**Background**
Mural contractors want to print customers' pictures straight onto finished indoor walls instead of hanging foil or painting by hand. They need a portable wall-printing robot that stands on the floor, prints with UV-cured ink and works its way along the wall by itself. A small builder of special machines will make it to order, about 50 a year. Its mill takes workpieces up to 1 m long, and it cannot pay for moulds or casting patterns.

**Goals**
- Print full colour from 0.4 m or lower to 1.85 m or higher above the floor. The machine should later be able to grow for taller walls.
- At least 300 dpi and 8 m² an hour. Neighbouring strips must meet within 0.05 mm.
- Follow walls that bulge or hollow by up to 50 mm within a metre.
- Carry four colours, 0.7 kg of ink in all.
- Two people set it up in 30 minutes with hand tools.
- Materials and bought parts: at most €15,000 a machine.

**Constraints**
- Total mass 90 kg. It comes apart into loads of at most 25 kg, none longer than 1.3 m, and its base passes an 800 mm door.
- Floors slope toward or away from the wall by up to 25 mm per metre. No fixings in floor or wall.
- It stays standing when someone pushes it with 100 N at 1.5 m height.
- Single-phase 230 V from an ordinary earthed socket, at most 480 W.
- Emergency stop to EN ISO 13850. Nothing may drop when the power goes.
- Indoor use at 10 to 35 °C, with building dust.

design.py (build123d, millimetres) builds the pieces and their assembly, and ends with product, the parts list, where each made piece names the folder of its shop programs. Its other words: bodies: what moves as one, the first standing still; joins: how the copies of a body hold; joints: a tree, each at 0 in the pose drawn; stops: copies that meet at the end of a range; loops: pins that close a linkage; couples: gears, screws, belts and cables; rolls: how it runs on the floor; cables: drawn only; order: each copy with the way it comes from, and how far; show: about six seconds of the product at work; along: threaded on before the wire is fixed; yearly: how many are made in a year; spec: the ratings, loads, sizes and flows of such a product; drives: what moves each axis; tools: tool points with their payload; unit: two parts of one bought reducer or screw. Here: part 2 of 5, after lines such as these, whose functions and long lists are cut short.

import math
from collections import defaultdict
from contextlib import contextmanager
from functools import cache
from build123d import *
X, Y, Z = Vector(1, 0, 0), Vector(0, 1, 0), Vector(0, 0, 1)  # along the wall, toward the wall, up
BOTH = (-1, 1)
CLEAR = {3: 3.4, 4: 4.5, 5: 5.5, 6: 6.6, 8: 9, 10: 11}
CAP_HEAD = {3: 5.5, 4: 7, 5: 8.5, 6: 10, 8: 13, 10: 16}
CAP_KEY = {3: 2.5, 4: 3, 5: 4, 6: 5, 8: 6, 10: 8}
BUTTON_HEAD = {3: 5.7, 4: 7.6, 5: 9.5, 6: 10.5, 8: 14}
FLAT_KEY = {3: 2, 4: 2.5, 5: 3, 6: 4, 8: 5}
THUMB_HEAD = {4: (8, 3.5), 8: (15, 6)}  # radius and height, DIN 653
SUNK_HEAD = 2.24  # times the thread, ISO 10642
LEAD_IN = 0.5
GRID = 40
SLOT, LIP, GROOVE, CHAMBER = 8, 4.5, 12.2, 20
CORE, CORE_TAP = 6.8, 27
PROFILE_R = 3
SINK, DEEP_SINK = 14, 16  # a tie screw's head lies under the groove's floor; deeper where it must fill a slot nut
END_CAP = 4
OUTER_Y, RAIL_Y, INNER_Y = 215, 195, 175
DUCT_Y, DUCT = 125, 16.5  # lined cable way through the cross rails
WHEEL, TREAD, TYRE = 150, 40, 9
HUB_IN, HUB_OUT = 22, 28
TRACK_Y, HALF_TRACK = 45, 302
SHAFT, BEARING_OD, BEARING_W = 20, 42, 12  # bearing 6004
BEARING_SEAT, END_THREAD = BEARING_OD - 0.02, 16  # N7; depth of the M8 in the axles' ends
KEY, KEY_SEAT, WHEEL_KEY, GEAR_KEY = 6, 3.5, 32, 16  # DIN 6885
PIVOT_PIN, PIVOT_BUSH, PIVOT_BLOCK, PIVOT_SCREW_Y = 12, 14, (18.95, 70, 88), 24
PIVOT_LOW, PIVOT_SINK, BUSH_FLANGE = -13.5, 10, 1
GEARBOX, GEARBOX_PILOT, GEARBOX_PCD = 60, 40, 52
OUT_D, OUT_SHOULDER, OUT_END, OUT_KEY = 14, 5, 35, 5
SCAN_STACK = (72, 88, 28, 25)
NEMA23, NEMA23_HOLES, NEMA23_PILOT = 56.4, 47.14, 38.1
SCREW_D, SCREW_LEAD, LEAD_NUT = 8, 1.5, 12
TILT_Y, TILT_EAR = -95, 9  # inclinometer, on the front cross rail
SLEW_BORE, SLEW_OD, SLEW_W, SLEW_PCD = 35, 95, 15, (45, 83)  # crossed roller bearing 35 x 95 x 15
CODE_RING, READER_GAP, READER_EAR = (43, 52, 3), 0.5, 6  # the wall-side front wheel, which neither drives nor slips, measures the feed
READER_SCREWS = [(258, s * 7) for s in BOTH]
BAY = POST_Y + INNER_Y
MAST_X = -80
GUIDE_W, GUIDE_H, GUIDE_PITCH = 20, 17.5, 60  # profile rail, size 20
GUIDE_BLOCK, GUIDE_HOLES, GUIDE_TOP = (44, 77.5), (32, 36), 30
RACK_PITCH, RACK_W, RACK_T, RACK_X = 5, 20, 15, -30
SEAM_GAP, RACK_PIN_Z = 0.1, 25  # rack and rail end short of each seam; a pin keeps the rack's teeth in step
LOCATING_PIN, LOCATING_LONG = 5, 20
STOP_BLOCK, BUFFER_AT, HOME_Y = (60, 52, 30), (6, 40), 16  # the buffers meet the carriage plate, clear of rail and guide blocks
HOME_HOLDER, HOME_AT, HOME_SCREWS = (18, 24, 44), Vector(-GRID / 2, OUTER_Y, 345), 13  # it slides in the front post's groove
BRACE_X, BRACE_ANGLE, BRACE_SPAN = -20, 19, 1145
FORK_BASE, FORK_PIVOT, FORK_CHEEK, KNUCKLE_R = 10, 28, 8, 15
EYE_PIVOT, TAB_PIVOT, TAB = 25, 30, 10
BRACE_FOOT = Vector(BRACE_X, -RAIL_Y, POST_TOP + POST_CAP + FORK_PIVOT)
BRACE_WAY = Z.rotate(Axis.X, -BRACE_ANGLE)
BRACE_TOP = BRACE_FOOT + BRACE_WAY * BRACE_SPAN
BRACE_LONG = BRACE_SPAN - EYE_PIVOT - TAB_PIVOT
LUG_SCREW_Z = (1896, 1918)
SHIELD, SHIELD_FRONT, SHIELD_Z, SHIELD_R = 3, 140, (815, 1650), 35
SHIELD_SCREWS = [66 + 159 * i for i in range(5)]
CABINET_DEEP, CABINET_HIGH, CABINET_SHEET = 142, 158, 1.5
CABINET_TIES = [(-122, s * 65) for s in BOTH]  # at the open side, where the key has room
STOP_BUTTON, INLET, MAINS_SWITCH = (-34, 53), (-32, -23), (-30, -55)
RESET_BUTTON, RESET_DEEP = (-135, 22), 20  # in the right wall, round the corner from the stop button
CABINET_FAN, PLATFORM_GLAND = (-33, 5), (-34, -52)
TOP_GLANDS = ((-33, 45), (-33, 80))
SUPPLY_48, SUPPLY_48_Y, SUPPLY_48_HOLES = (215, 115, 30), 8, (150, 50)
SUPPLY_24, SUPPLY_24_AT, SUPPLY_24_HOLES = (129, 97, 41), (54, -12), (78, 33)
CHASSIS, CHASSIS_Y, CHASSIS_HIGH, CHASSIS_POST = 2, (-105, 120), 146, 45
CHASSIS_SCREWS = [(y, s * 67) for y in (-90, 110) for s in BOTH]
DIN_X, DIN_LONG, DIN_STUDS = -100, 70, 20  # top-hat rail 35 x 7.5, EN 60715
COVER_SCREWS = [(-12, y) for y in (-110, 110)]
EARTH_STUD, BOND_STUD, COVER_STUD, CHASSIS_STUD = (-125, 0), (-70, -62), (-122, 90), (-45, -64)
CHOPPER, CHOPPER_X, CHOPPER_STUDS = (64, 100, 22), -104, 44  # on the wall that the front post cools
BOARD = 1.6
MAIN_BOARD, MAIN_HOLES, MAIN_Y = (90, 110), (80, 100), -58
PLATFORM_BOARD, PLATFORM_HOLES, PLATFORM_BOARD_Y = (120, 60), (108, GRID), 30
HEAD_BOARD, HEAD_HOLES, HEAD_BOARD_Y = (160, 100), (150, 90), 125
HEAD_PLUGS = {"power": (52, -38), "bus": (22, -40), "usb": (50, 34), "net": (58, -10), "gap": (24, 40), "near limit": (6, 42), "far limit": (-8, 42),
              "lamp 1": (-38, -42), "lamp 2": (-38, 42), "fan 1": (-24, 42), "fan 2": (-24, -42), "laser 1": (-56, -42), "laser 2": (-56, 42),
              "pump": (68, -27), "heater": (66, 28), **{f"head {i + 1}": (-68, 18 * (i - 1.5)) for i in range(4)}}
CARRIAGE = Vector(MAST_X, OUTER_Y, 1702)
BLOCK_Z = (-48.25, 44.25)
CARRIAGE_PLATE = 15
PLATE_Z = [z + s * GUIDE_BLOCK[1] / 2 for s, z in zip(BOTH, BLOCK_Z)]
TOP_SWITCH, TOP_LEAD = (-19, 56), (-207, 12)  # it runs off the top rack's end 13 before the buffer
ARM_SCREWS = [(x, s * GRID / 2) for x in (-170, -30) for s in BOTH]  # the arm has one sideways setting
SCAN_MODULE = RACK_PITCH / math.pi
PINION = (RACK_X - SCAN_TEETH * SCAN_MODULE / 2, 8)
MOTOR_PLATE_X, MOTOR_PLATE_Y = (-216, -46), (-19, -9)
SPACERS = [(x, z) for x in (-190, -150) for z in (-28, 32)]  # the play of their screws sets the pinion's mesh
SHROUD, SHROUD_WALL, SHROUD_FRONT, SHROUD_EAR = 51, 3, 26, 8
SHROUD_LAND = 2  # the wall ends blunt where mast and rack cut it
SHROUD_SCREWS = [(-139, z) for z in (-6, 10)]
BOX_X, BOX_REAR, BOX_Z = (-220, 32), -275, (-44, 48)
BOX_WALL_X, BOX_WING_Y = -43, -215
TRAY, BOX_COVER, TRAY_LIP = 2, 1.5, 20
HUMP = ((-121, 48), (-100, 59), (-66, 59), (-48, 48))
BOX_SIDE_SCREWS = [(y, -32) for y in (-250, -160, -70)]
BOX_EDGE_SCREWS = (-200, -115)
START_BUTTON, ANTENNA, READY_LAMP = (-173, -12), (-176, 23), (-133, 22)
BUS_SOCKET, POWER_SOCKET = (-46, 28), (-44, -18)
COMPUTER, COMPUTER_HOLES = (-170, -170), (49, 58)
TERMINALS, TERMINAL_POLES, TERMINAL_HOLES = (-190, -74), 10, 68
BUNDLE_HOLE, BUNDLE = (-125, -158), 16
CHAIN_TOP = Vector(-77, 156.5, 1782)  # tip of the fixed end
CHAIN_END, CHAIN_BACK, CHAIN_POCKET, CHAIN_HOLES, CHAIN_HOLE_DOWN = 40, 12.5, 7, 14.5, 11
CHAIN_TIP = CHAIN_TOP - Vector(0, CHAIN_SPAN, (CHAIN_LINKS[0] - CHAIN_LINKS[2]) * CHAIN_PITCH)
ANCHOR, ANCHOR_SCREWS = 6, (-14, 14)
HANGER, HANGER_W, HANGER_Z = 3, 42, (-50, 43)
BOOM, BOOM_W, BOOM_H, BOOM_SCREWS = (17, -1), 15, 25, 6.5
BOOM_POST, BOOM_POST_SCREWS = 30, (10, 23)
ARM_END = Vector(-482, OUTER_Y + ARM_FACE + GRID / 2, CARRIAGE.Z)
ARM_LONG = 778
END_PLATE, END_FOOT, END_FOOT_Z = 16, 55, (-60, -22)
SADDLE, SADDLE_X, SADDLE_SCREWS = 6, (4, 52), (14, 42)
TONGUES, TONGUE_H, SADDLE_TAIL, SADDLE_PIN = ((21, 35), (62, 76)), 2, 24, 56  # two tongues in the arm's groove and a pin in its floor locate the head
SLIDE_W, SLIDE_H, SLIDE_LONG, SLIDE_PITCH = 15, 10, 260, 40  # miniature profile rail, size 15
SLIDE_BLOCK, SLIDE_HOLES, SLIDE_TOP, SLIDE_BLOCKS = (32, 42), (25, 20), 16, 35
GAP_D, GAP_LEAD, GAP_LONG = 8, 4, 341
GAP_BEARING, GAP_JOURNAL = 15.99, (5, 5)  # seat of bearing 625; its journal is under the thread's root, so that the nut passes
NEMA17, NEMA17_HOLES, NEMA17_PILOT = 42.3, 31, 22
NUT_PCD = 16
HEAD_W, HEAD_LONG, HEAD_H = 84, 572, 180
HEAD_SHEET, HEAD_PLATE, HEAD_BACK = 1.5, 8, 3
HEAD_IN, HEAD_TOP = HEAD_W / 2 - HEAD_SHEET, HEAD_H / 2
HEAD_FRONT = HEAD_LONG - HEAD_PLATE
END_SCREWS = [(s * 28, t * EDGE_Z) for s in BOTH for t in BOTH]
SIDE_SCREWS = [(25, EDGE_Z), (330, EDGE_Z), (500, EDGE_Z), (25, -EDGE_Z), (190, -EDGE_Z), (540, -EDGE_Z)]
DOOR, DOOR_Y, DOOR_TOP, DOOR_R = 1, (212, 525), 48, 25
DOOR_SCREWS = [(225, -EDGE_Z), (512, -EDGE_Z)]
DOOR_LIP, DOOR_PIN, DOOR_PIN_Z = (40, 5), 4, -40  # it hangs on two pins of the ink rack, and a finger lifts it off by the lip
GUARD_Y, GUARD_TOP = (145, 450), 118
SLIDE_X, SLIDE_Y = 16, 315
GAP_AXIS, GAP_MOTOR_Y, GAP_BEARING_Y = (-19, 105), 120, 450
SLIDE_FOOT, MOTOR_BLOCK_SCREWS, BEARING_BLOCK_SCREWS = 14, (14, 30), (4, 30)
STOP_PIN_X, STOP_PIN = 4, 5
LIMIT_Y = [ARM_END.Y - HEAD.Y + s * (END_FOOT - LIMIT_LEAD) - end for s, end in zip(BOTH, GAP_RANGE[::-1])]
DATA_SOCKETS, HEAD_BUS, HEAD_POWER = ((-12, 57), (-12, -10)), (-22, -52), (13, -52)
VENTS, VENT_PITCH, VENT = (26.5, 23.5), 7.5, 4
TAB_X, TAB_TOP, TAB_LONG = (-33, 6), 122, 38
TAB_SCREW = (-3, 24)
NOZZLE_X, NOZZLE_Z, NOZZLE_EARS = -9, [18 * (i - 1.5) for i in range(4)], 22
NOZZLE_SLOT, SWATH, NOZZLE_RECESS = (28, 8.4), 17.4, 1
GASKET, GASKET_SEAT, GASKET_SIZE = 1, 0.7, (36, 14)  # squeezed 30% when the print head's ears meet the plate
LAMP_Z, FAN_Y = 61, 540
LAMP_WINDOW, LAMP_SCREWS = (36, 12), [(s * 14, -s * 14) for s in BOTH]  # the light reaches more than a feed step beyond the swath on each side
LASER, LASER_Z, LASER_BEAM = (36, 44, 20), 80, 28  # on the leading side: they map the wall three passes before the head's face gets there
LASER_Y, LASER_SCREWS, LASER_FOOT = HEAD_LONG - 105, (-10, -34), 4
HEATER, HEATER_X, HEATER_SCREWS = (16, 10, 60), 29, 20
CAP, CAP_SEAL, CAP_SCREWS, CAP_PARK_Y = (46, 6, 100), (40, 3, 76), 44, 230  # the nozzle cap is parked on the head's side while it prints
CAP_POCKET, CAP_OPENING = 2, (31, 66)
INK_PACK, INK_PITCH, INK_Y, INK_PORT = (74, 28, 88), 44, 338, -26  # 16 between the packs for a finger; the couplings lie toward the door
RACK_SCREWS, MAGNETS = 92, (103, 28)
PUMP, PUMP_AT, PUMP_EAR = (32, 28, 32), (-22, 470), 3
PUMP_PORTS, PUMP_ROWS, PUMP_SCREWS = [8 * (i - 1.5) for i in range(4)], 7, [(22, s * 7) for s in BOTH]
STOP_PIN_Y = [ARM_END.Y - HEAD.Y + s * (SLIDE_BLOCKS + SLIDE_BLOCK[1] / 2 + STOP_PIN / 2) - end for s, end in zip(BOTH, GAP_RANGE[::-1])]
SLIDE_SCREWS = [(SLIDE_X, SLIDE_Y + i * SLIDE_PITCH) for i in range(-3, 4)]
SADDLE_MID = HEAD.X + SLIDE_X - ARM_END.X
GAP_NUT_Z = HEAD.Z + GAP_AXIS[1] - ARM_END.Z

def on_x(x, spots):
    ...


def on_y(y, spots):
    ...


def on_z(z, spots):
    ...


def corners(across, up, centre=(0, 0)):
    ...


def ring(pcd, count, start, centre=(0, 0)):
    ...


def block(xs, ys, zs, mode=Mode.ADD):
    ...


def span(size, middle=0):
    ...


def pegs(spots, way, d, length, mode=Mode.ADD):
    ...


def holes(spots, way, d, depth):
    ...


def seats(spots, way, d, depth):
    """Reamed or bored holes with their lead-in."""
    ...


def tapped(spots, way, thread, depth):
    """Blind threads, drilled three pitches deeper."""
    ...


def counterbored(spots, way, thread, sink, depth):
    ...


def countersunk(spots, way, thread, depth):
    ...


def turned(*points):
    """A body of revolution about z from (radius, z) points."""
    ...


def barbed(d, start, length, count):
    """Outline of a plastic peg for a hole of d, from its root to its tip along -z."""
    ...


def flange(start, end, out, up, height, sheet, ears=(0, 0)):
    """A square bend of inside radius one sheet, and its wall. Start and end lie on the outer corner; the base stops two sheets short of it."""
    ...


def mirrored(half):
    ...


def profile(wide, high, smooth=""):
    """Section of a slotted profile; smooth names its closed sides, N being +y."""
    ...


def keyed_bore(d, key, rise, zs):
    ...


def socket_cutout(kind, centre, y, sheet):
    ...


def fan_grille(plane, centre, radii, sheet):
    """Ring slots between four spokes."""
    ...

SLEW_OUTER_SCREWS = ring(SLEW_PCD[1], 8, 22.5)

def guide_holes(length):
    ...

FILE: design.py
HOME_SPOTS = [(0, s * HOME_SCREWS) for s in BOTH]


def make_switch_holder():
    """The home switch looks at the flank of the lower guide block, clear of the buffer's stroke."""
    wide, deep, high = HOME_HOLDER
    with BuildPart() as holder:
        block(span(wide), (0, deep), span(high))
        counterbored(on_y(deep, HOME_SPOTS), -Y, 5, 10, deep)
        holes([(-wide / 2, HOME_Y, 0)], X, 8, wide)
    return holder.part


def knuckle(foot, pivot):
    """Side view of a hinge half, from its base on v = 0 to the round about the pin."""
    with BuildSketch(Plane.YZ) as side:
        with BuildLine():
            shoulder = (GRID / 2, foot)
            reach = math.hypot(GRID / 2, pivot - foot)
            a = math.atan2(foot - pivot, GRID / 2) + math.acos(KNUCKLE_R / reach)
            tangent = (KNUCKLE_R * math.cos(a), pivot + KNUCKLE_R * math.sin(a))
            Polyline(tangent, shoulder, (GRID / 2, 0), (-GRID / 2, 0), (-GRID / 2, foot), (-tangent[0], tangent[1]))
            ThreePointArc((-tangent[0], tangent[1]), (0, pivot + KNUCKLE_R), tangent)
        make_face()
    return side.sketch


def make_brace_fork():
    with BuildPart() as fork:
        extrude(knuckle(FORK_BASE, FORK_PIVOT), GRID / 2, both=True)
        block(span(GRID - 2 * FORK_CHEEK), span(GRID), (FORK_BASE, 2 * GRID), Mode.SUBTRACT)
        countersunk([(0, 0, FORK_BASE)], -Z, 8, FORK_BASE)
        countersunk([(-GRID / 2, 0, FORK_PIVOT)], X, 8, FORK_CHEEK)
        holes([(GRID / 2, 0, FORK_PIVOT)], -X, 8, FORK_CHEEK)
    return fork.part


def make_brace_eye():
    base = EYE_PIVOT - KNUCKLE_R - 2
    with BuildPart() as eye:
        extrude(knuckle(base, EYE_PIVOT), GRID / 2, both=True)
        for s in BOTH:
            block((s * (GRID / 2 - FORK_CHEEK - 0.05), s * GRID), span(GRID), (base, 2 * GRID), Mode.SUBTRACT)
        counterbored([(0, 0, EYE_PIVOT + KNUCKLE_R)], -Z, 8, KNUCKLE_R + 15, EYE_PIVOT + KNUCKLE_R)
        holes([(-GRID / 2, 0, EYE_PIVOT)], X, 8.1, GRID)
    return eye.part


def make_brace():
    with BuildPart() as rod:
        extrude(profile(GRID, GRID, "NSEW"), BRACE_LONG)
        holes([(0, 0, 0)], Z, 8, CORE_TAP)
        holes([(0, 0, BRACE_LONG)], -Z, 8, CORE_TAP)
        holes([(-GRID / 2, 0, s - EYE_PIVOT) for s in SHIELD_SCREWS], X, 5, LIP)
    return rod.part


def make_brace_tab():
    with BuildPart() as tab:
        with BuildSketch(Plane.XZ):
            Rectangle(GRID, TAB_PIVOT, align=(Align.CENTER, Align.MIN))
            with Locations((0, TAB_PIVOT)):
                Circle(GRID / 2)
        extrude(amount=GRID / 2, both=True)
        block(span(2 * GRID), (TAB - GRID / 2, GRID), (TAB, 2 * GRID), Mode.SUBTRACT)
        countersunk([(0, 0, TAB)], -Z, 8, TAB)
        countersunk([(0, -GRID / 2, TAB_PIVOT)], Y, 8, TAB)
    return tab.part


LUG_PLACE = Pos(BRACE_TOP) * Rot(-BRACE_ANGLE, 0, 0)
LUG_SCREWS = [(LUG_PLACE.inverse() * Pos(BRACE_X + GRID / 2, RAIL_Y, z)).position for z in LUG_SCREW_Z]


def make_brace_lug():
    with BuildPart() as lug:
        block(span(GRID), (TAB - GRID / 2, TAB + GRID / 2), (-19, 19))
        tapped([(0, TAB - GRID / 2, 0)], Y, 8, 18)
        counterbored(LUG_SCREWS, -X, 6, 10, GRID)
    return lug.part


def make_shield():
    """Lies in the plane of the brace, about its lower pin."""
    lean = math.tan(math.radians(BRACE_ANGLE))
    low, high = (z - BRACE_FOOT.Z for z in SHIELD_Z)
    front, lap = SHIELD_FRONT - BRACE_FOOT.Y, 14
    with BuildPart() as shield:
        with BuildSketch(Plane.YZ) as outline:
            Polygon((front, low), (front, high), (high * lean - lap, high), (50 * lean - lap, 50), (55, low), align=None)
            fillet(outline.vertices().group_by(Axis.X)[-1], SHIELD_R)
            fillet([v for v in outline.vertices() if v.X < 60 or abs(v.X - high * lean + lap) < 0.01], 12)
        extrude(amount=SHIELD, dir=-X)
        holes([BRACE_WAY * s for s in SHIELD_SCREWS], -X, CLEAR[5], SHIELD)
    return shield.part


CLIPS = {"Mast clip": (17, 32, 20, 6), "Lead clip": (9, 13, 34, 7.5), "Bundle clip": (17, 18, 20, 13)}  # bore, reach from the screw, width, mouth that the cable snaps through
CLIP_BASE, CLIP_WALL = 6, 2.5


def clip(name):
    bore, reach, wide, mouth = CLIPS[name]
    outer = bore / 2 + CLIP_WALL
    with BuildPart() as holder:
        with BuildSketch(Plane.YZ):
            Polygon((-8, 0), (reach, 0), (reach, CLIP_BASE), (-8, CLIP_BASE), align=None)
            with Locations((reach, outer)):
                Circle(outer)
                Rectangle(outer, outer, align=(Align.MIN, Align.MAX))
                Circle(bore / 2, mode=Mode.SUBTRACT)
                Rectangle(mouth, outer, align=(Align.CENTER, Align.MIN), mode=Mode.SUBTRACT)
        extrude(amount=wide / 2, both=True)
        holes([(0, 0, 0)], Z, CLEAR[5], CLIP_BASE)
    return holder.part


def make_mast_clip():
    return clip("Mast clip")


def make_lead_clip():
    return clip("Lead clip")


def make_bundle_clip():
    return clip("Bundle clip")


CHAIN_SCREWS = [(s * CHAIN_HOLES, 0) for s in BOTH]
ANCHOR_HOLES = [(MAST_X + GRID / 2 - CHAIN_TOP.X, z) for z in ANCHOR_SCREWS]


def make_chain_anchor():
    with BuildPart() as anchor:
        with BuildSketch(Plane.XZ), Locations((4, 1)):
            RectangleRounded(48, 52, 3)
        extrude(amount=ANCHOR)
        countersunk(on_y(-ANCHOR, ANCHOR_HOLES), Y, 6, ANCHOR)
        holes(on_y(0, CHAIN_SCREWS), -Y, 4, ANCHOR)
    return anchor.part


# ======================================================================== cabinet

SHELL_HALF = CABINET_HIGH / 2 - CABINET_SHEET


def make_cabinet_shell():
    t, half, deep = CABINET_SHEET, BAY / 2, CABINET_DEEP - 4
    bend, relief = 2 * t, 3 * t
    with BuildPart() as shell:
        block((-t, 0), span(BAY - 2 * bend), span(2 * (SHELL_HALF - bend)))
        for s in BOTH:
            flange((0, s * half, relief - SHELL_HALF), (0, s * half, SHELL_HALF - relief), Y * s, -X, deep, t, (relief - 0.5, relief - 0.5))
            flange((0, relief - half, s * SHELL_HALF), (0, half - relief, s * SHELL_HALF), Z * s, -X, deep if s > 0 else 22, t, (relief - t - 0.4,) * 2)
            holes(on_y(s * half, CABINET_TIES), Y * -s, CLEAR[6], t)
        holes(on_y(-half, [STOP_BUTTON]), Y, 22.3, t)
        socket_cutout("mains", INLET, -half, t)
        holes(on_y(-half, [MAINS_SWITCH]), Y, 12.2, t)
        holes(on_y(-half, [(DIN_X + s * DIN_STUDS, 0) for s in BOTH]), Y, 4, t)
        fan_grille(Plane.XZ.offset(-half), CABINET_FAN, ((8, 13), (15.5, 20.5), (23, 27)), t)
        holes(on_y(half, corners(50, 50, CABINET_FAN)), -Y, CLEAR[4], t)
        holes(on_y(half, [PLATFORM_GLAND]), -Y, 12.2, t)
        holes(on_z(SHELL_HALF, TOP_GLANDS), -Z, 12.2, t)
        holes(on_z(-SHELL_HALF, COVER_SCREWS), Z, 5.4, t)
        holes(on_x(0, CHASSIS_SCREWS + corners(*SUPPLY_48_HOLES, (SUPPLY_48_Y, 0))), -X, CLEAR[4], t)
        holes(on_x(0, [EARTH_STUD]), -X, 4, t)
        holes(on_x(0, [RESET_BUTTON]), -X, 12.2, t)
        holes(on_y(-half, [BOND_STUD]), Y, 4, t)
        holes(on_y(half, [(CHOPPER_X, s * CHOPPER_STUDS) for s in BOTH]), -Y, 4, t)
    return shell.part


def make_cabinet_cover():
    t, half, long = CABINET_SHEET, CABINET_HIGH / 2, BAY / 2 - 0.5
    with BuildPart() as cover:
        block((0, t), span(2 * long), span(CABINET_HIGH - 4 * t))
        flange((0, -long, half), (0, long, half), Z, X, 18, t)
        flange((0, -long, -half), (0, long, -half), -Z, X, CABINET_DEEP, t)
        holes(on_z(-half, [(CABINET_DEEP + x, y) for x, y in COVER_SCREWS]), Z, CLEAR[4], t)
        holes([(CABINET_DEEP + COVER_STUD[0], COVER_STUD[1], -half)], Z, 4, t)
        with BuildSketch(Plane.XY.offset(-half)), Locations((98, -30)), GridLocations(1, 12, 1, 12):
            SlotOverall(36, 4)  # air inlet
        extrude(amount=t, mode=Mode.SUBTRACT)
    return cover.part


def make_cabinet_chassis():
    with BuildPart() as chassis:
        with BuildSketch(Plane.YZ), Locations((sum(CHASSIS_Y) / 2, 0)):
            RectangleRounded(CHASSIS_Y[1] - CHASSIS_Y[0], CHASSIS_HIGH, 4)
            with Locations((55, CHASSIS_HIGH / 2)):
                RectangleRounded(70, 62, 6, mode=Mode.SUBTRACT)  # cable way
        extrude(amount=CHASSIS, dir=-X)
        holes(on_x(0, CHASSIS_SCREWS), -X, CLEAR[4], CHASSIS)
        holes(on_x(0, corners(*SUPPLY_24_HOLES, SUPPLY_24_AT)), -X, CLEAR[3], CHASSIS)
        holes(on_x(0, corners(*MAIN_HOLES, (MAIN_Y, 0))), -X, 4.2, CHASSIS)
        holes(on_x(0, [CHASSIS_STUD]), -X, 4, CHASSIS)
    return chassis.part


def board(size, grid, hole, pegs_at=()):
    with BuildPart() as card:
        with BuildSketch():
            RectangleRounded(*size, 2)
            with GridLocations(*grid, 2, 2):
                Circle(hole / 2, mode=Mode.SUBTRACT)
        extrude(amount=BOARD)
        if pegs_at:
            holes(on_z(0, pegs_at), Z, 3.2, BOARD)
    return card.part


def make_main_board():
    return board(MAIN_BOARD, MAIN_HOLES, 3.2)


def make_platform_board():
    return board(PLATFORM_BOARD, PLATFORM_HOLES, 4.3)


def make_head_board():
    u, v = HEAD_PLUGS["net"]
    return board(HEAD_BOARD, HEAD_HOLES, 3.2, [(u + 13.3, v + s * 5.7) for s in BOTH])  # for the pegs of the RJ45 socket


# ======================================================================== carriage and arm

BLOCK_SCREWS = [spot for z in BLOCK_Z for spot in corners(*GUIDE_HOLES, (GRID / 2, z))]
BOOM_HOLES = [(BOOM[0], BOOM[1] + s * BOOM_SCREWS) for s in BOTH]
HANGER_AT = CHAIN_TIP - Vector(0, CHAIN_BACK, CHAIN_HOLE_DOWN)
BOOM_LONG = CARRIAGE.Y + BOX_REAR - HANGER_AT.Y
HANGER_HOLES = [(x + CARRIAGE.X - HANGER_AT.X, z + CARRIAGE.Z - HANGER_AT.Z) for x, z in BOOM_HOLES]
TERMINAL_SCREWS = [(TERMINALS[0], TERMINALS[1] + s * TERMINAL_HOLES / 2) for s in BOTH]


def make_carriage_plate():
    with BuildPart() as plate:
        with BuildSketch(Plane.XZ) as outline:
            Polygon((-200, GRID), (-200, -GRID), (-150, -GRID), (-140, -56), (-10, -56), (-10, PLATE_Z[0]), (50, PLATE_Z[0]), (50, PLATE_Z[1]), (-32, PLATE_Z[1]), (-32, GRID), align=None)
            fillet(outline.vertices(), 6)
        extrude(amount=CARRIAGE_PLATE, dir=Y)
        counterbored(on_y(CARRIAGE_PLATE, BLOCK_SCREWS), -Y, 5, 8, CARRIAGE_PLATE)
        holes(on_y(0, [*ARM_SCREWS, *SPACERS, TOP_SWITCH]), Y, 8, CARRIAGE_PLATE)
    return plate.part


def make_carriage_spacer():
    long = GUIDE_TOP - MOTOR_PLATE_Y[1]
    with BuildPart() as spacer:
        turned((4.25, 0), (7.5, 0), (8, LEAD_IN), (8, long - LEAD_IN), (7.5, long), (4.25, long))
    return spacer.part


def make_motor_plate():
    thick = MOTOR_PLATE_Y[1] - MOTOR_PLATE_Y[0]
    low, high = BOX_Z[0] + TRAY, BOX_Z[1] - BOX_COVER
    with BuildPart() as plate:
        block(MOTOR_PLATE_X, (0, thick), (low, high))
        seats(on_y(0, [PINION]), Y, GEARBOX_PILOT + 0.03, thick)
        holes(on_y(0, ring(GEARBOX_PCD, 4, 45, PINION)), Y, CLEAR[5], thick)
        holes(on_y(0, SPACERS), Y, CLEAR[8], thick)
        holes(on_y(0, SHROUD_SCREWS), Y, 4, thick)
        seats(on_y(0, [TOP_LEAD]), Y, 6.5, thick)
        tapped([(x, thick / 2, low) for x in BOX_EDGE_SCREWS], Z, 4, 10)
        tapped([(x, thick / 2, high) for x in BOX_EDGE_SCREWS], -Z, 4, 10)
    return plate.part


def make_pinion_shroud():
    """A cup over the scan pinion. It ends 2 from the rack's teeth and from the mast, so that no finger gets into the mesh."""
    rear, far = MOTOR_PLATE_Y[1], 2 * SHROUD
    (x, low), (_, high) = SHROUD_SCREWS
    with BuildPart() as shroud:
        pegs(on_y(rear, [PINION]), Y, 2 * (SHROUD + SHROUD_WALL), SHROUD_FRONT - rear)
        block((x - 6, PINION[0]), (rear, rear + SHROUD_EAR), (low - 6, high + 6))
        holes(on_y(rear, [PINION]), Y, 2 * SHROUD, SHROUD_FRONT - SHROUD_WALL - rear)
        for edge, front in ((-GRID - 2, 2), (RACK_X - SCAN_MODULE - 2, RACK_T + 2), (RACK_X + 2, SHROUD_FRONT)):
            mouth = 2 * math.sqrt(SHROUD ** 2 - (edge - SHROUD_LAND - PINION[0]) ** 2)
            block((edge, far), (rear, front), span(2 * far), Mode.SUBTRACT)
            block((PINION[0], far), (rear, min(front, SHROUD_FRONT - SHROUD_WALL)), span(mouth, PINION[1]), Mode.SUBTRACT)
        block(span(4 * far), (rear, rear + 4.5), (BOX_Z[1] - BOX_COVER - 0.5, far), Mode.SUBTRACT)  # for the cover's edge
        holes(on_y(rear, SHROUD_SCREWS), Y, CLEAR[4], SHROUD_EAR)
    return shroud.part


BOX_EDGE_Y = sum(MOTOR_PLATE_Y) / 2
BOX_SCREWS = [(x, BOX_EDGE_Y) for x in BOX_EDGE_SCREWS] + [(BOOM[0], BOX_REAR + TRAY + y) for y in BOOM_POST_SCREWS]


def make_carriage_tray():
    t, (left, right), (low, high) = TRAY, BOX_X, BOX_Z
    lip_x, rear, front = left + BOX_COVER, BOX_REAR + 2 * TRAY, MOTOR_PLATE_Y[1]
    with BuildPart() as tray:
        with BuildSketch(Plane.XY.offset(low)):
            Polygon((lip_x + 2 * t, rear), (right - 2, rear), (right - 2, BOX_WING_Y - 2), (BOX_WALL_X - 2 * t, BOX_WING_Y - 2), (BOX_WALL_X - 2 * t, front), (lip_x + 2 * t, front), align=None)
        extrude(amount=t, dir=Z)
        flange((lip_x + 3 * t, BOX_REAR, low), (right - 2, BOX_REAR, low), -Y, Z, high - low, t, (3 * t + BOX_COVER, 2))
        flange((lip_x, rear + t, low), (lip_x, MOTOR_PLATE_Y[0] - 1, low), -X, Z, TRAY_LIP, t)
        flange((BOX_WALL_X, BOX_WING_Y + t, low), (BOX_WALL_X, MOTOR_PLATE_Y[0] - 1, low), X, Z, high - low - BOX_COVER, t)
        with BuildSketch(Plane.XZ.offset(-BOX_REAR)):
            Polygon(*HUMP[::-1], align=None)
        extrude(amount=t, dir=Y)
        holes(on_y(BOX_REAR, [START_BUTTON]), Y, 30.5, t)
        holes(on_y(BOX_REAR, [ANTENNA, READY_LAMP]), Y, 8.2, t)
        holes(on_y(BOX_REAR, BOOM_HOLES), Y, CLEAR[5], t)
        socket_cutout("bus", BUS_SOCKET, BOX_REAR, t)
        socket_cutout("power", POWER_SOCKET, BOX_REAR, t)
        holes(on_x(lip_x, BOX_SIDE_SCREWS), X, 5.4, t)
        holes(on_z(low, BOX_SCREWS), Z, CLEAR[4], t)
        holes(on_z(low, corners(*COMPUTER_HOLES, COMPUTER) + TERMINAL_SCREWS), Z, CLEAR[3], t)
        holes(on_z(low, [BUNDLE_HOLE]), Z, 24, t)
        with BuildSketch(Plane.XY.offset(low)), Locations((PINION[0], -145)), GridLocations(1, 12, 1, 10):
            SlotOverall(40, 4)  # air inlet under the scan motor
        extrude(amount=t, mode=Mode.SUBTRACT)
        with BuildSketch(Plane.YZ.offset(BOX_WALL_X)), Locations((-125, 25)), GridLocations(10, 1, 15, 1):
            SlotOverall(28, 4, rotation=90)  # air outlet
        extrude(amount=-t, mode=Mode.SUBTRACT)
    return tray.part


def make_carriage_cover():
    t, (left, right), (low, high) = BOX_COVER, BOX_X, BOX_Z
    rear, front = BOX_REAR + TRAY + 0.2, MOTOR_PLATE_Y[1] + 4
    with BuildPart() as cover:
        with BuildSketch(Plane.XY.offset(high)):
            Polygon((left + 2 * t, rear), (right - 2 * t, rear), (right - 2 * t, BOX_WING_Y - 2 * t), (BOX_WALL_X, BOX_WING_Y - 2 * t), (BOX_WALL_X, front), (left + 2 * t, front), align=None)
        extrude(amount=t, dir=-Z)
        flange((left, rear, high), (left, front, high), -X, -Z, high - low, t)
        flange((right, rear, high), (right, BOX_WING_Y - 3 * t, high), X, -Z, high - low - 5, t)
        flange((BOX_WALL_X + 2 * t, BOX_WING_Y, high), (right - 3 * t, BOX_WING_Y, high), Y, -Z, high - low - 5, t)
        holes(on_x(left, BOX_SIDE_SCREWS), X, CLEAR[4], t)
        holes(on_z(high, BOX_SCREWS), -Z, CLEAR[4], t)
    return cover.part

def make_chain_boom():
    with BuildPart() as boom:
        Box(BOOM_W, BOOM_LONG, BOOM_H)
        for s in BOTH:
            tapped(on_y(s * BOOM_LONG / 2, [(0, t * BOOM_SCREWS) for t in BOTH]), Y * -s, 5, 15)
    return boom.part


def make_boom_post():
    """Ties floor, rear wall and lid of the box together behind the boom."""
    low, high = BOX_Z[0] + TRAY, BOX_Z[1] - BOX_COVER
    with BuildPart() as post:
        with BuildSketch(Plane.YZ):
            Polygon((0, low + 3), (3, low), (BOOM_POST, low), (BOOM_POST, high), (0, high), align=None)
        extrude(amount=BOOM_W / 2, both=True)
        holes([(0, 0, z) for _, z in BOOM_HOLES], Y, CLEAR[5], BOOM_POST)
        for z, way in ((low, Z), (high, -Z)):
            tapped([(0, y, z) for y in BOOM_POST_SCREWS], way, 4, 10)
    return post.part


def make_chain_hanger():
    low, high = HANGER_Z
    with BuildPart() as hanger:
        with BuildSketch(Plane.XZ) as outline:
            Polygon((-HANGER_W / 2, low), (HANGER_W / 2, low), (HANGER_W / 2, high), (-HANGER_W / 2, high), align=None)
            fillet(outline.vertices().group_by(Axis.Y)[0], 12)
            with Locations((0, -11)):
                RectangleRounded(17, 57, 3, mode=Mode.SUBTRACT)
            with Locations((-7, high - 10)), GridLocations(7, 1, 3, 1):
                Circle(1.75, mode=Mode.SUBTRACT)  # for the cable ties
        extrude(amount=HANGER, dir=-Y)
        holes(on_y(0, CHAIN_SCREWS), -Y, CLEAR[4], HANGER)
        holes(on_y(0, HANGER_HOLES), -Y, CLEAR[5], HANGER)
    return hanger.part


def make_cross_arm():
    with BuildPart() as arm:
        extrude(Plane.YZ * profile(GRID, 2 * GRID), ARM_LONG, dir=X)
        holes(on_x(0, [(0, s * GRID / 2) for s in BOTH]), X, 8, CORE_TAP)
        counterbored(on_y(GRID / 2, [(x + CARRIAGE.X - ARM_END.X, z) for x, z in ARM_SCREWS]), -Y, 8, SINK, GRID)
        holes([(SADDLE_PIN, 0, -GRID)], Z, LOCATING_PIN + 0.03, GRID / 2)
    return arm.part


def make_arm_end_plate():
    low, step = END_FOOT_Z
    with BuildPart() as plate:
        with BuildSketch(Plane.YZ) as outline:
            Polygon(*mirrored([(END_FOOT, low), (END_FOOT, step), (GRID / 2, step), (GRID / 2, GRID)]), align=None)
            fillet([v for v in outline.vertices() if v.Y > low + 1], 6)
        extrude(amount=END_PLATE, dir=-X)
        counterbored(on_x(-END_PLATE, [(0, s * GRID / 2) for s in BOTH]), X, 8, 9, END_PLATE)
        holes([(-END_PLATE / 2, -END_FOOT, GAP_NUT_Z)], Y, 10.5, 2 * END_FOOT)
        tapped([(-END_PLATE / 2, -END_FOOT, GAP_NUT_Z + s * NUT_PCD / 2) for s in BOTH], Y, 3, 8)
    return plate.part


SLIDE_BLOCK_SCREWS = [spot for s in BOTH for spot in corners(*SLIDE_HOLES, (SADDLE_MID, s * SLIDE_BLOCKS))]


def make_slide_saddle():
    half, (left, right), end = SLIDE_BLOCKS + SLIDE_BLOCK[1] / 2, SADDLE_X, TONGUES[1][1] + 2
    with BuildPart() as saddle:
        with BuildSketch() as outline:
            Polygon((left, -half), (right, -half), (right, -SADDLE_TAIL / 2), (end, -SADDLE_TAIL / 2), (end, SADDLE_TAIL / 2), (right, SADDLE_TAIL / 2), (right, half), (left, half), align=None)
            fillet(outline.vertices(), 4.5)
        extrude(amount=SADDLE)
        with BuildSketch(Plane.XY.offset(SADDLE)):
            for start, stop in TONGUES:
                with Locations(((start + stop) / 2, 0)):
                    SlotOverall(stop - start, SLOT - 0.1)
        extrude(amount=TONGUE_H)
        countersunk([(x, 0, 0) for x in SADDLE_SCREWS], Z, 6, SADDLE)
        counterbored(on_z(SADDLE, SLIDE_BLOCK_SCREWS), -Z, 3, 1.5, SADDLE)
        seats([(SADDLE_PIN, 0, 0)], Z, LOCATING_PIN - 0.03, SADDLE)
    return saddle.part


# ======================================================================== head

def head_plate_threads(side):
    """Edge threads of the head's top (1) or floor (-1), about its own middle plane."""
    for s in BOTH:
        spots = SIDE_SCREWS + (DOOR_SCREWS if s < 0 else [])
        tapped([(s * HEAD_IN, y, 0) for y, z in spots if z * side > 0], X * -s, 3, 9)
    ends = [(x, 0) for x, z in END_SCREWS if z > 0]
    tapped(on_y(HEAD_BACK, ends), Y, 3, 9)
    tapped(on_y(HEAD_FRONT, ends), -Y, 3, 9)


def make_head_top():
    with BuildPart() as top:
        block(span(2 * HEAD_IN), (HEAD_BACK, HEAD_FRONT), span(HEAD_PLATE))
        with BuildSketch(), Locations((-HEAD_IN, GAP_MOTOR_Y - 33)):
            RectangleRounded(2 * (HEAD_IN + GAP_AXIS[0] + 23), 96, 6)  # the gap motor sinks in here
        extrude(amount=HEAD_PLATE, both=True, mode=Mode.SUBTRACT)
        face = HEAD_PLATE / 2
        holes(on_z(face, SLIDE_SCREWS), -Z, 3, HEAD_PLATE)
        holes(on_z(face, [(x, GAP_MOTOR_Y + 5) for x in MOTOR_BLOCK_SCREWS] + [(x, GAP_BEARING_Y + 6) for x in BEARING_BLOCK_SCREWS]), -Z, 4, HEAD_PLATE)
        holes(on_z(face, [(GAP_AXIS[0], y) for y in LIMIT_Y]), -Z, 8, HEAD_PLATE)
        seats(on_z(face, [(STOP_PIN_X, y) for y in STOP_PIN_Y]), -Z, STOP_PIN - 0.03, HEAD_PLATE)
        head_plate_threads(1)
    return top.part


PUMP_HOLES = [(PUMP_AT[0] + x, PUMP_AT[1] + y) for x, y in PUMP_SCREWS]


def make_head_floor():
    with BuildPart() as floor:
        block(span(2 * HEAD_IN), (HEAD_BACK, HEAD_FRONT), span(HEAD_PLATE))
        holes(on_z(HEAD_PLATE / 2, [(0, INK_Y + s * RACK_SCREWS) for s in BOTH] + PUMP_HOLES), -Z, 4, HEAD_PLATE)
        head_plate_threads(-1)
    return floor.part


NOZZLE_SCREWS = [(NOZZLE_X + s * NOZZLE_EARS, z) for z in NOZZLE_Z for s in BOTH]
LAMP_HOLES = [(NOZZLE_X + x, s * LAMP_Z + z) for x, z in LAMP_SCREWS for s in BOTH]
HEATER_HOLES = [(HEATER_X, s * HEATER_SCREWS) for s in BOTH]
LASER_HOLES = [(LASER_Y + y, s * (LASER_Z - LASER_FOOT)) for y in LASER_SCREWS for s in BOTH]
LASER_LEADS = [(LASER_Y + sum(LASER_SCREWS) / 2, s * (LASER_Z - LASER_FOOT)) for s in BOTH]
CAP_HOLES = [(0, s * CAP_SCREWS) for s in BOTH]


def make_nozzle_plate():
    with BuildPart() as plate:
        with BuildSketch(Plane.XZ):
            Rectangle(2 * HEAD_IN, HEAD_H)
            with Locations(*[(NOZZLE_X, z) for z in NOZZLE_Z]):
                SlotOverall(*NOZZLE_SLOT, mode=Mode.SUBTRACT)
            with Locations(*[(NOZZLE_X, s * LAMP_Z) for s in BOTH]):
                RectangleRounded(LAMP_WINDOW[0] + 0.4, LAMP_WINDOW[1] + 0.4, 3.5, mode=Mode.SUBTRACT)
        extrude(amount=HEAD_PLATE, dir=Y)
        with BuildSketch(Plane.XZ), Locations(*[(NOZZLE_X, z) for z in NOZZLE_Z]):
            RectangleRounded(GASKET_SIZE[0] + 1, GASKET_SIZE[1] + 1, 3.5)
        extrude(amount=GASKET_SEAT, dir=Y, mode=Mode.SUBTRACT)
        holes(on_y(0, NOZZLE_SCREWS), Y, 3, HEAD_PLATE)
        holes(on_y(0, [(NOZZLE_X, z) for _, z in CAP_HOLES]), Y, 4, HEAD_PLATE)
        countersunk(on_y(HEAD_PLATE, LAMP_HOLES + HEATER_HOLES + END_SCREWS), -Y, 3, HEAD_PLATE)
    return plate.part


def make_head_gasket():
    with BuildPart() as gasket:
        with BuildSketch(Plane.XZ):
            RectangleRounded(*GASKET_SIZE, 3)
            SlotOverall(*NOZZLE_SLOT, mode=Mode.SUBTRACT)
        extrude(amount=GASKET, dir=-Y)
    return gasket.part


def make_nozzle_cap():
    """Between jobs two thumb screws hold it over the nozzles, against light and dust."""
    with BuildPart() as cap:
        with BuildSketch(Plane.XZ):
            RectangleRounded(CAP[0], CAP[2], 5)
        extrude(amount=CAP[1], dir=Y)
        with BuildSketch(Plane.XZ):
            RectangleRounded(CAP_SEAL[0] + 0.6, CAP_SEAL[2] + 0.6, 3)
        extrude(amount=CAP_POCKET, dir=Y, mode=Mode.SUBTRACT)
        holes(on_y(0, CAP_HOLES), Y, CLEAR[4], CAP[1])
    return cap.part


def make_cap_seal():
    with BuildPart() as seal:
        with BuildSketch(Plane.XZ):
            RectangleRounded(CAP_SEAL[0], CAP_SEAL[2], 3)
            RectangleRounded(*CAP_OPENING, 3, mode=Mode.SUBTRACT)
        extrude(amount=CAP_SEAL[1], dir=-Y)
    return seal.part


def make_head_back():
    t = HEAD_BACK
    with BuildPart() as back:
        block(span(HEAD_W), (0, t), span(HEAD_H))
        block(TAB_X, (0, t), (0, TAB_TOP - 2 * t))
        flange((TAB_X[0], 0, TAB_TOP), (TAB_X[1], 0, TAB_TOP), Z, Y, TAB_LONG, t)
        holes(on_z(TAB_TOP, [TAB_SCREW]), -Z, CLEAR[5], t)
        holes(on_y(0, END_SCREWS), Y, CLEAR[3], t)
        for centre in DATA_SOCKETS:
            socket_cutout("data", centre, 0, t)
        socket_cutout("bus", HEAD_BUS, 0, t)
        socket_cutout("power", HEAD_POWER, 0, t)
        with BuildSketch(Plane.XZ), Locations(VENTS), GridLocations(VENT_PITCH, VENT_PITCH, 3, 15):
            Circle(VENT / 2 + 0.1)
        extrude(amount=t, dir=Y, mode=Mode.SUBTRACT)
    return back.part


def head_side(side):
    with BuildPart() as sheet:
        with BuildSketch(Plane.YZ):
            Polygon((HEAD_BACK, -HEAD_TOP), (HEAD_LONG, -HEAD_TOP), (HEAD_LONG, HEAD_TOP), (HEAD_BACK, HEAD_TOP), align=None)
            if side < 0:
                with Locations((sum(GUARD_Y) / 2, HEAD_TOP)):
                    RectangleRounded(GUARD_Y[1] - GUARD_Y[0], 2 * (GUARD_TOP - HEAD_TOP), 3)
                with Locations((240, 101), (372, 101)):
                    RectangleRounded(96, 18, 2, mode=Mode.SUBTRACT)
                with Locations((355, -18)):
                    RectangleRounded(260, 120, 8, mode=Mode.SUBTRACT)  # behind the door
        extrude(amount=HEAD_SHEET, dir=X * side)
        fan_grille(Plane.YZ, (FAN_Y, -side * LAMP_Z), ((9.5, 18),), HEAD_SHEET)
        screws = SIDE_SCREWS + corners(32, 32, (FAN_Y, -side * LAMP_Z)) + (DOOR_SCREWS if side < 0 else LASER_HOLES)
        holes(on_x(0, screws), X * side, CLEAR[3], HEAD_SHEET)
        if side > 0:
            holes(on_x(0, corners(*HEAD_HOLES, (HEAD_BOARD_Y, 0))), X, 4.2, HEAD_SHEET)
            holes(on_x(0, LASER_LEADS), X, 7.2, HEAD_SHEET)
            holes(on_x(0, [(CAP_PARK_Y, z) for _, z in CAP_HOLES]), X, 5.4, HEAD_SHEET)
    return sheet.part


def make_head_left_side():
    return head_side(-1)


def make_head_right_side():
    return head_side(1)


def make_ink_door():
    with BuildPart() as door:
        with BuildSketch(Plane.YZ) as outline:
            Polygon((DOOR_Y[0], -HEAD_TOP), (DOOR_Y[1], -HEAD_TOP), (DOOR_Y[1], DOOR_TOP), (DOOR_Y[0], DOOR_TOP), align=None)
            fillet(outline.vertices().group_by(Axis.Y)[-1], DOOR_R)
            with Locations((sum(DOOR_Y) / 2, -HEAD_TOP)):
                RectangleRounded(DOOR_LIP[0], 2 * DOOR_LIP[1], 3)
        extrude(amount=DOOR, dir=-X)
        holes(on_x(0, DOOR_SCREWS), -X, CLEAR[3], DOOR)
        holes(on_x(0, [(INK_Y + s * MAGNETS[0], DOOR_PIN_Z) for s in BOTH]), -X, DOOR_PIN + 0.4, DOOR)
    return door.part


RACK_FLOOR, PACK_X = 6, -2
MAGNET_SPOTS = [(s * MAGNETS[0], MAGNETS[1] + HEAD_TOP - HEAD_PLATE) for s in BOTH]


def make_ink_rack():
    """Four bays that open toward the door and leave the packs' fronts free to grip; a bar over each stops the coupling of a pack that is turned round.
    Two horns hold the door's magnets and pins."""
    deep, wide, high = INK_PACK
    front, back, top = -HEAD_IN + 0.5, PACK_X + deep / 2 + 0.5, RACK_FLOOR + high
    bay, wall, grip, key = wide + 0.6, 2.5, -12, 8
    with BuildPart() as rack:
        block((front, back + 3), span(3 * INK_PITCH + bay + 2 * wall), (0, RACK_FLOOR))
        block((front, 7), span(2 * MAGNETS[0] + 12), (0, RACK_FLOOR))
        with GridLocations(1, INK_PITCH, 1, 4):
            block((grip, back + 3), span(bay + 2 * wall), (0, top + 7))
            block((grip, back), span(bay), (RACK_FLOOR, top + 1), Mode.SUBTRACT)
            block((grip, key), span(bay), (top, top + 7), Mode.SUBTRACT)
        for y, z in MAGNET_SPOTS:
            block((front, front + 12), span(12, y), (0, z))
        pegs(on_x(-HEAD_W / 2, MAGNET_SPOTS), X, 13, 14)
        holes(on_x(-HEAD_W / 2, MAGNET_SPOTS), X, 8.2, 3)
        pegs([(front, y, DOOR_PIN_Z + HEAD_TOP - HEAD_PLATE) for y, _ in MAGNET_SPOTS], -X, DOOR_PIN, front + HEAD_W / 2 + DOOR + 1)
        holes([(0, s * RACK_SCREWS, 0) for s in BOTH], Z, CLEAR[4], RACK_FLOOR)
    return rack.part


def make_gap_motor_block():
    """About the lead screw, the motor's face on y = 0."""
    foot, half = HEAD_TOP - GAP_AXIS[1], 21
    right = MOTOR_BLOCK_SCREWS[1] - GAP_AXIS[0] + 7
    with BuildPart() as support:
        with BuildSketch(Plane.XZ) as outline:
            Polygon((-half, -half), (half, -half), (half, foot), (right, foot), (right, foot + SLIDE_FOOT), (half, foot + SLIDE_FOOT), (half, half), (-half, half), align=None)
            fillet([v for v in outline.vertices() if abs(v.X - half) < 0.01 and abs(v.Y - foot - SLIDE_FOOT) < 0.01], 4)
            fillet([v for v in outline.vertices() if abs(v.X - half) < 0.01 and abs(v.Y - foot) < 0.01], 1.6)
        extrude(amount=10, dir=Y)
        seats([(0, 0, 0)], Y, NEMA17_PILOT + 0.1, 10)
        counterbored(on_y(10, corners(NEMA17_HOLES, NEMA17_HOLES)), -Y, 3, 4, 10)
        holes([(x - GAP_AXIS[0], 5, foot) for x in MOTOR_BLOCK_SCREWS], Z, CLEAR[4], SLIDE_FOOT)
    return support.part


def make_gap_bearing_block():
    foot, half = HEAD_TOP - GAP_AXIS[1], 15
    right = BEARING_BLOCK_SCREWS[1] - GAP_AXIS[0] + 7
    with BuildPart() as support:
        with BuildSketch(Plane.XZ) as outline:
            Polygon((-half, foot), (right, foot), (right, foot + SLIDE_FOOT), (half, foot + SLIDE_FOOT), (half, half), (-half, half), align=None)
            fillet([v for v in outline.vertices() if abs(v.X) < half + 1 and v.Y > foot + 1], 4)
        extrude(amount=12, dir=Y)
        seats([(0, 12, 0)], -Y, GAP_BEARING, GAP_JOURNAL[1] + 1)
        holes([(0, 0, 0)], Y, 13, 12)
        holes([(x - GAP_AXIS[0], 6, foot) for x in BEARING_BLOCK_SCREWS], Z, CLEAR[4], SLIDE_FOOT)
    return support.part


# ======================================================================== bought parts

def shank(thread, start, length):
    tip = 0.1 * thread
    return [(thread / 2, start), (thread / 2, tip - length), (thread / 2 - tip, -length), (0, -length)]


def key_socket(top, across, depth):
    with BuildSketch(Plane.XY.offset(top)) as hexagon:
        RegularPolygon(across / 2, 6, major_radius=False)
    extrude(hexagon.sketch, -depth, mode=Mode.SUBTRACT)


def make_cap_screw(thread, length):
    r = CAP_HEAD[thread] / 2
    with BuildPart() as screw:
        turned((0, thread), (r - 0.1 * thread, thread), (r, 0.9 * thread), (r, 0), *shank(thread, 0, length))
        key_socket(thread, CAP_KEY[thread], 0.55 * thread)
    return screw.part


def make_button_screw(thread, length):
    r, high = BUTTON_HEAD[thread] / 2, 0.55 * thread
    with BuildPart() as screw:
        with BuildSketch(Plane.XZ):
            with BuildLine():
                Polyline((r, 0.15 * high), (r, 0), *shank(thread, 0, length), (0, high), (0.45 * r, high))
                ThreePointArc((0.45 * r, high), (0.77 * r, 0.67 * high), (r, 0.15 * high))
            make_face()
        revolve(axis=Axis.Z)
        key_socket(high, FLAT_KEY[thread], 0.35 * thread)
    return screw.part


def make_sunk_screw(thread, length):
    r = SUNK_HEAD * thread / 2
    with BuildPart() as screw:
        turned((0, 0), (r, 0), *shank(thread, thread / 2 - r, length))
        key_socket(0, FLAT_KEY[thread], 0.35 * thread)
    return screw.part


def make_thumb_screw(thread, length):
    r, high = THUMB_HEAD[thread]
    with BuildPart() as screw:
        turned((0, high), (r - LEAD_IN, high), (r, high - LEAD_IN), (r, 0), *shank(thread, 0, length))
    return screw.part


def make_slot_nut(thread):
    """Its shoulders bear on the groove's lips at z = 0."""
    with BuildPart() as nut:
        with BuildSketch(Plane.YZ):
            Polygon(*mirrored([(4.35, -6.4), (6.75, -4), (6.75, 0)]), align=None)
        extrude(amount=10, both=True)
        holes([(0, 0, 0)], -Z, thread, 6.4)
    return nut.part


def make_nut(thread, across, high):
    with BuildPart() as nut:
        with BuildSketch():
            RegularPolygon(across / 2, 6, major_radius=False)
            Circle(thread / 2, mode=Mode.SUBTRACT)
        extrude(amount=high)
    return nut.part


def make_ring(bore, outside, high):
    with BuildPart() as plain:
        turned((bore / 2, 0), (outside / 2, 0), (outside / 2, high), (bore / 2, high))
    return plain.part


def make_pin(d, length):
    with BuildPart() as pin:
        Cylinder(d / 2, length, align=(Align.CENTER, Align.CENTER, Align.MIN))
        chamfer(pin.edges().filter_by(GeomType.CIRCLE), min(0.1 * d, 0.1 * length))
    return pin.part


def make_key(length):
    with BuildPart() as key:
        with BuildSketch(Plane.YZ):
            SlotOverall(length, KEY, rotation=90)
        extrude(amount=KEY)
    return key.part


def make_pivot_bush():
    with BuildPart() as bush:
        turned((6.025, BUSH_FLANGE), (10, BUSH_FLANGE), (10, 0), (PIVOT_BUSH / 2, 0), (PIVOT_BUSH / 2, -14), (6.025, -14))
    return bush.part


def make_clinch_nut():
    with BuildPart() as nut:
        turned((2, -0.9), (2.7, -0.9), (2.7, 0), (3.95, 0), (3.95, 2), (2, 2))
    return nut.part


def make_grommet(hole, bore, sheet):
    with BuildPart() as grommet:
        r, lip, rim = hole / 2, hole / 2 + 1, hole / 2 + 2.5
        turned((bore / 2, -1.5), (r - 0.5, -1.5), (lip, 0), (r, 0), (r, sheet), (rim, sheet), (rim, sheet + 1.5), (bore / 2, sheet + 1.5))
    return grommet.part


def make_end_cap():
    with BuildPart() as cap:
        with BuildSketch():
            RectangleRounded(GRID, 2 * GRID, PROFILE_R)
        extrude(amount=END_CAP)
        chamfer(cap.edges().group_by(Axis.Z)[-1], 0.8)
        with BuildPart(mode=Mode.PRIVATE) as peg:
            turned((0, 0), *barbed(CORE, 0, 7.5, 3), (0, -7.5))
        with GridLocations(1, GRID, 1, 2):
            add(peg.part)
    return cap.part


def make_duct_liner():
    bore = DUCT / 2 - 1
    with BuildPart() as liner:
        turned((bore, 1.5), (10, 1.5), (10, 0), *barbed(DUCT, 0, GRID, 11), (bore, -GRID))
    return liner.part


def wheel_core(hub):
    rim, half = WHEEL / 2 - TYRE, TREAD / 2
    with BuildSketch(Plane.XZ) as section:
        Polygon((0, -HUB_IN), (hub - 2, -HUB_IN), (hub + 2, -5), (rim - 8, -5), (rim - 4, -half), (rim, -half),
                (rim, half), (rim - 4, half), (rim - 8, 7), (hub + 2, 7), (hub - 2, HUB_OUT), (0, HUB_OUT), align=None)
        fillet([v for v in section.vertices() if abs(v.Y) < 10], 8)
    revolve(section.sketch, Axis.Z)


def make_drive_wheel():
    with BuildPart() as core:
        wheel_core(22)
        keyed_bore(SHAFT + 0.02, KEY, 2.8, (-HUB_IN, HUB_OUT))
    return core.part


def make_free_wheel():
    with BuildPart() as core:
        wheel_core(28)
        holes([(0, 0, -HUB_IN)], Z, BEARING_OD - 6, HUB_IN + HUB_OUT)
        holes([(0, 0, -HUB_IN)], Z, BEARING_SEAT, BEARING_W)
        holes([(0, 0, HUB_OUT)], -Z, BEARING_SEAT, BEARING_W)
    return core.part


def make_tyre():
    with BuildPart() as tyre:
        with BuildSketch(Plane.XZ) as section:
            with Locations(((WHEEL - TYRE) / 2, 0)):
                Rectangle(TYRE, TREAD)
            fillet(section.vertices().group_by(Axis.X)[-1], 4)
        revolve(axis=Axis.Z)
    return tyre.part


def motor_body(side, zs, corner):
    with BuildSketch(Plane.XY.offset(min(zs))) as square:
        Rectangle(side, side)
        chamfer(square.vertices(), corner)
    extrude(square.sketch, max(zs) - min(zs))


def make_gearbox(stack):
    long = stack[0]
    with BuildPart() as housing:
        turned((0, 3), (GEARBOX_PILOT / 2, 3), (GEARBOX_PILOT / 2, 0), (GEARBOX / 2, 0), (GEARBOX / 2, 18 - long), (0, 18 - long))
        motor_body(GEARBOX, (-long, 18 - long), 4)
        holes([(0, 0, 3)], -Z, 17.04, 23)
        holes([(0, 0, -20)], -Z, 46, long - 30)
        holes([(0, 0, -long)], Z, 11, 10)
        holes(on_z(0, ring(GEARBOX_PCD, 4, 45)), -Z, 5, 12)
    return housing.part


def make_gearbox_shaft(stack):
    """The planet carrier and its keyed shaft."""
    end = 24 - stack[0]
    with BuildPart() as shaft:
        turned((0, OUT_END), (OUT_D / 2 - LEAD_IN, OUT_END), (OUT_D / 2, OUT_END - LEAD_IN), (OUT_D / 2, OUT_SHOULDER), (8.5, OUT_SHOULDER), (8.5, -20.05), (22, -20.05), (22, end - 10), (5.3, end - 10), (5.3, end), (0, end))
        with BuildSketch(Plane.YZ), Locations((0, 20)):
            SlotOverall(25, OUT_KEY, rotation=90)
        extrude(amount=OUT_D / 2 + 2)
        holes([(0, 0, OUT_END)], -Z, 5, 12.5)
    return shaft.part


def make_stator(stack):
    top, long = -stack[0], stack[1]
    with BuildPart() as stator:
        motor_body(GEARBOX, (top, top - 8), 4)
        motor_body(GEARBOX, (top - 8, top - long + 10), 8)
        motor_body(GEARBOX, (top - long + 10, top - long), 4)
        holes([(0, 0, top)], -Z, 8.04, long)
        holes([(0, 0, top - 8)], -Z, 35, long - 18)
    return stator.part


def make_rotor(stack):
    """Sun wheel, magnet pack, and the tail that brake and encoder sit on."""
    top, end = -stack[0], -stack[0] - stack[1]
    with BuildPart() as rotor:
        turned((0, top + 23), (5, top + 23), (5, top + 10), (4, top + 10), (4, top - 8.05), (17, top - 8.05), (17, end + 10.05), (4, end + 10.05), (4, end - stack[2] - 6), (0, end - stack[2] - 6))
    return rotor.part


def make_scan_brake():
    top = -sum(SCAN_STACK[:2])
    with BuildPart() as brake:
        pegs([(0, 0, top)], -Z, 56, SCAN_STACK[2])
        holes([(0, 0, top - 2)], -Z, 44, 6)
        holes([(0, 0, top)], -Z, 8.5, SCAN_STACK[2])
    return brake.part


def make_controller(stack):
    top, end = -sum(stack[:3]), -sum(stack)
    with BuildPart() as case:
        motor_body(GEARBOX, (top, end), 4)
        holes([(0, 0, top)], -Z, 12, 8)
        pegs([(s * 14, 0, end) for s in BOTH], -Z, 12, 8)
    return case.part


def make_screw_motor(long):
    with BuildPart() as stator:
        motor_body(NEMA23, (0, -long), 4)
        for x, y in corners(NEMA23_HOLES, NEMA23_HOLES):
            block((x - math.copysign(4.8, x), 2 * x), (y - math.copysign(4.8, y), 2 * y), (-5, -long), Mode.SUBTRACT)
        pegs([(0, 0, 0)], Z, NEMA23_PILOT, 1.6)
        holes(on_z(0, corners(NEMA23_HOLES, NEMA23_HOLES)), -Z, 5.1, 5)
        holes([(0, 0, 1.6)], -Z, SCREW_D + 0.04, long - 1)
        holes([(0, 0, -8)], -Z, 35, long - 18)
    return stator.part


def make_screw_rotor(d, long, pack, motor, journal=None):
    end, tip = long, [(d / 2 - 1, long)]
    if journal:
        r, end = journal[0] / 2, long - journal[1]
        tip = [(r - 0.3, long), (r, long - 0.3), (r, end), (d / 2 - 1, end)]
    with BuildPart() as rotor:
        turned((0, long), *tip, (d / 2, end - 1), (d / 2, -8.05), (pack / 2, -8.05), (pack / 2, 10.05 - motor), (d / 2, 10.05 - motor), (d / 2, 4 - motor), (0, 4 - motor))
    return rotor.part


def make_lead_nut():
    r, half = LEAD_NUT / 2, LEAD_NUT / 2
    with BuildPart() as nut:
        turned((SCREW_D / 2, -half), (r, -half), (r, half - LEAD_IN), (r - LEAD_IN, half), (SCREW_D / 2, half))
    return nut.part


def make_inclinometer():
    with BuildPart() as sensor:
        block(span(44), span(54), (0, TILT_EAR))
        block(span(44), span(28), (0, 22))
        holes([(0, s * GRID / 2, 0) for s in BOTH], Z, CLEAR[5], TILT_EAR)
    return sensor.part


def make_read_head():
    """On the beam's side, about the kingpin; it looks along +y at the code ring."""
    face = HALF_TRACK - HUB_IN - CODE_RING[2] - READER_GAP
    with BuildPart() as reader:
        block((-READER_EAR, 0), (face - 26, face), span(22))
        block((-10, 0), (face - 12, face), span(22))
        holes(on_x(0, READER_SCREWS), -X, CLEAR[3], READER_EAR)
    return reader.part


def make_gap_motor():
    with BuildPart() as stator:
        motor_body(NEMA17, (0, -8), 3)
        motor_body(NEMA17, (-8, -39), 5.5)
        motor_body(NEMA17, (-39, -48), 3)
        motor_body(NEMA17 - 2, (-48, -70), 3)  # encoder
        pegs([(0, 0, 0)], Z, NEMA17_PILOT, 2)
        holes(on_z(0, corners(NEMA17_HOLES, NEMA17_HOLES)), -Z, 3, 4.5)
        holes([(0, 0, 2)], -Z, GAP_D + 0.04, 47)
        holes([(0, 0, -8)], -Z, 26, 30)
    return stator.part


def make_gap_nut():
    with BuildPart() as nut:
        turned((GAP_D / 2, 3.5), (11, 3.5), (11, 0), (5.1, 0), (5.1, -11.5), (GAP_D / 2, -11.5))
        holes(on_z(0, ring(NUT_PCD, 4, 0)), Z, 3.5, 3.5)
    return nut.part


def make_slew_inner():
    with BuildPart() as race:
        turned((SLEW_BORE / 2, 0), (31, 0), (31, 3.5), (35, SLEW_W / 2), (31, SLEW_W - 3.5), (31, SLEW_W), (SLEW_BORE / 2, SLEW_W))
        holes(on_z(0, ring(SLEW_PCD[0], 8, 22.5)), Z, 4, SLEW_W)
    return race.part


def make_slew_outer():
    with BuildPart() as race:
        turned((31.04, 0), (SLEW_OD / 2, 0), (SLEW_OD / 2, SLEW_W), (31.04, SLEW_W), (31.04, SLEW_W - 3.5), (35.04, SLEW_W / 2), (31.04, 3.5))
        counterbored(on_z(0, SLEW_OUTER_SCREWS), Z, 4, 4.4, SLEW_W)
    return race.part


def make_proximity_switch():
    """Its face lies on z = 0."""
    with BuildPart() as switch:
        turned((0, 0), (3.5, 0), (4, -0.5), (4, -30), (2, -30), (2, -33), (0, -33))
    return switch.part


def rail_section(wide, high, waist, play=0):
    w, n = wide / 2 + play, waist / 2 + play
    return mirrored([(w, -play), (w, 0.45 * high), (n, 0.58 * high), (n, 0.68 * high), (w, 0.8 * high), (w, high + play)])


def make_guide_rail(length):
    with BuildPart() as rail:
        with BuildSketch(Plane.XY.offset(SEAM_GAP)):
            Polygon(*rail_section(GUIDE_W, GUIDE_H, 14.6), align=None)
        extrude(amount=length - 2 * SEAM_GAP)
        spots = [(0, GUIDE_H, z) for z in guide_holes(length)]
        holes(spots, -Y, 6, GUIDE_H)
        holes(spots, -Y, 9.5, 8.5)
    return rail.part


def make_guide_block():
    wide, long = GUIDE_BLOCK
    with BuildPart() as runner:
        block(span(wide), (4.6, GUIDE_TOP), span(50.5))
        block(span(wide - 1), (4.6, GUIDE_TOP - 1), span(long))  # end caps with wipers
        with BuildSketch():
            Polygon(*rail_section(GUIDE_W, GUIDE_H, 14.6, 0.03), align=None)
        extrude(amount=long, both=True, mode=Mode.SUBTRACT)
        holes(on_y(GUIDE_TOP, corners(*GUIDE_HOLES)), -Y, 5, 6)
    return runner.part


def make_slide_rail():
    with BuildPart() as rail:
        with BuildSketch(Plane.XZ):
            Polygon(*rail_section(SLIDE_W, SLIDE_H, 12.6), align=None)
        extrude(amount=SLIDE_LONG / 2, both=True)
        spots = [(0, y - SLIDE_Y, SLIDE_H) for _, y in SLIDE_SCREWS]
        holes(spots, -Z, 3.5, SLIDE_H)
        holes(spots, -Z, 6, 4.5)
    return rail.part


def make_slide_block():
    wide, long = SLIDE_BLOCK
    with BuildPart() as runner:
        block(span(wide), span(27), (4, SLIDE_TOP))
        block(span(wide - 1), span(long), (4, SLIDE_TOP - 0.5))
        with BuildSketch(Plane.XZ):
            Polygon(*rail_section(SLIDE_W, SLIDE_H, 12.6, 0.03), align=None)
        extrude(amount=long, both=True, mode=Mode.SUBTRACT)
        holes(on_z(SLIDE_TOP, corners(*SLIDE_HOLES)), -Z, 3, 4)
    return runner.part
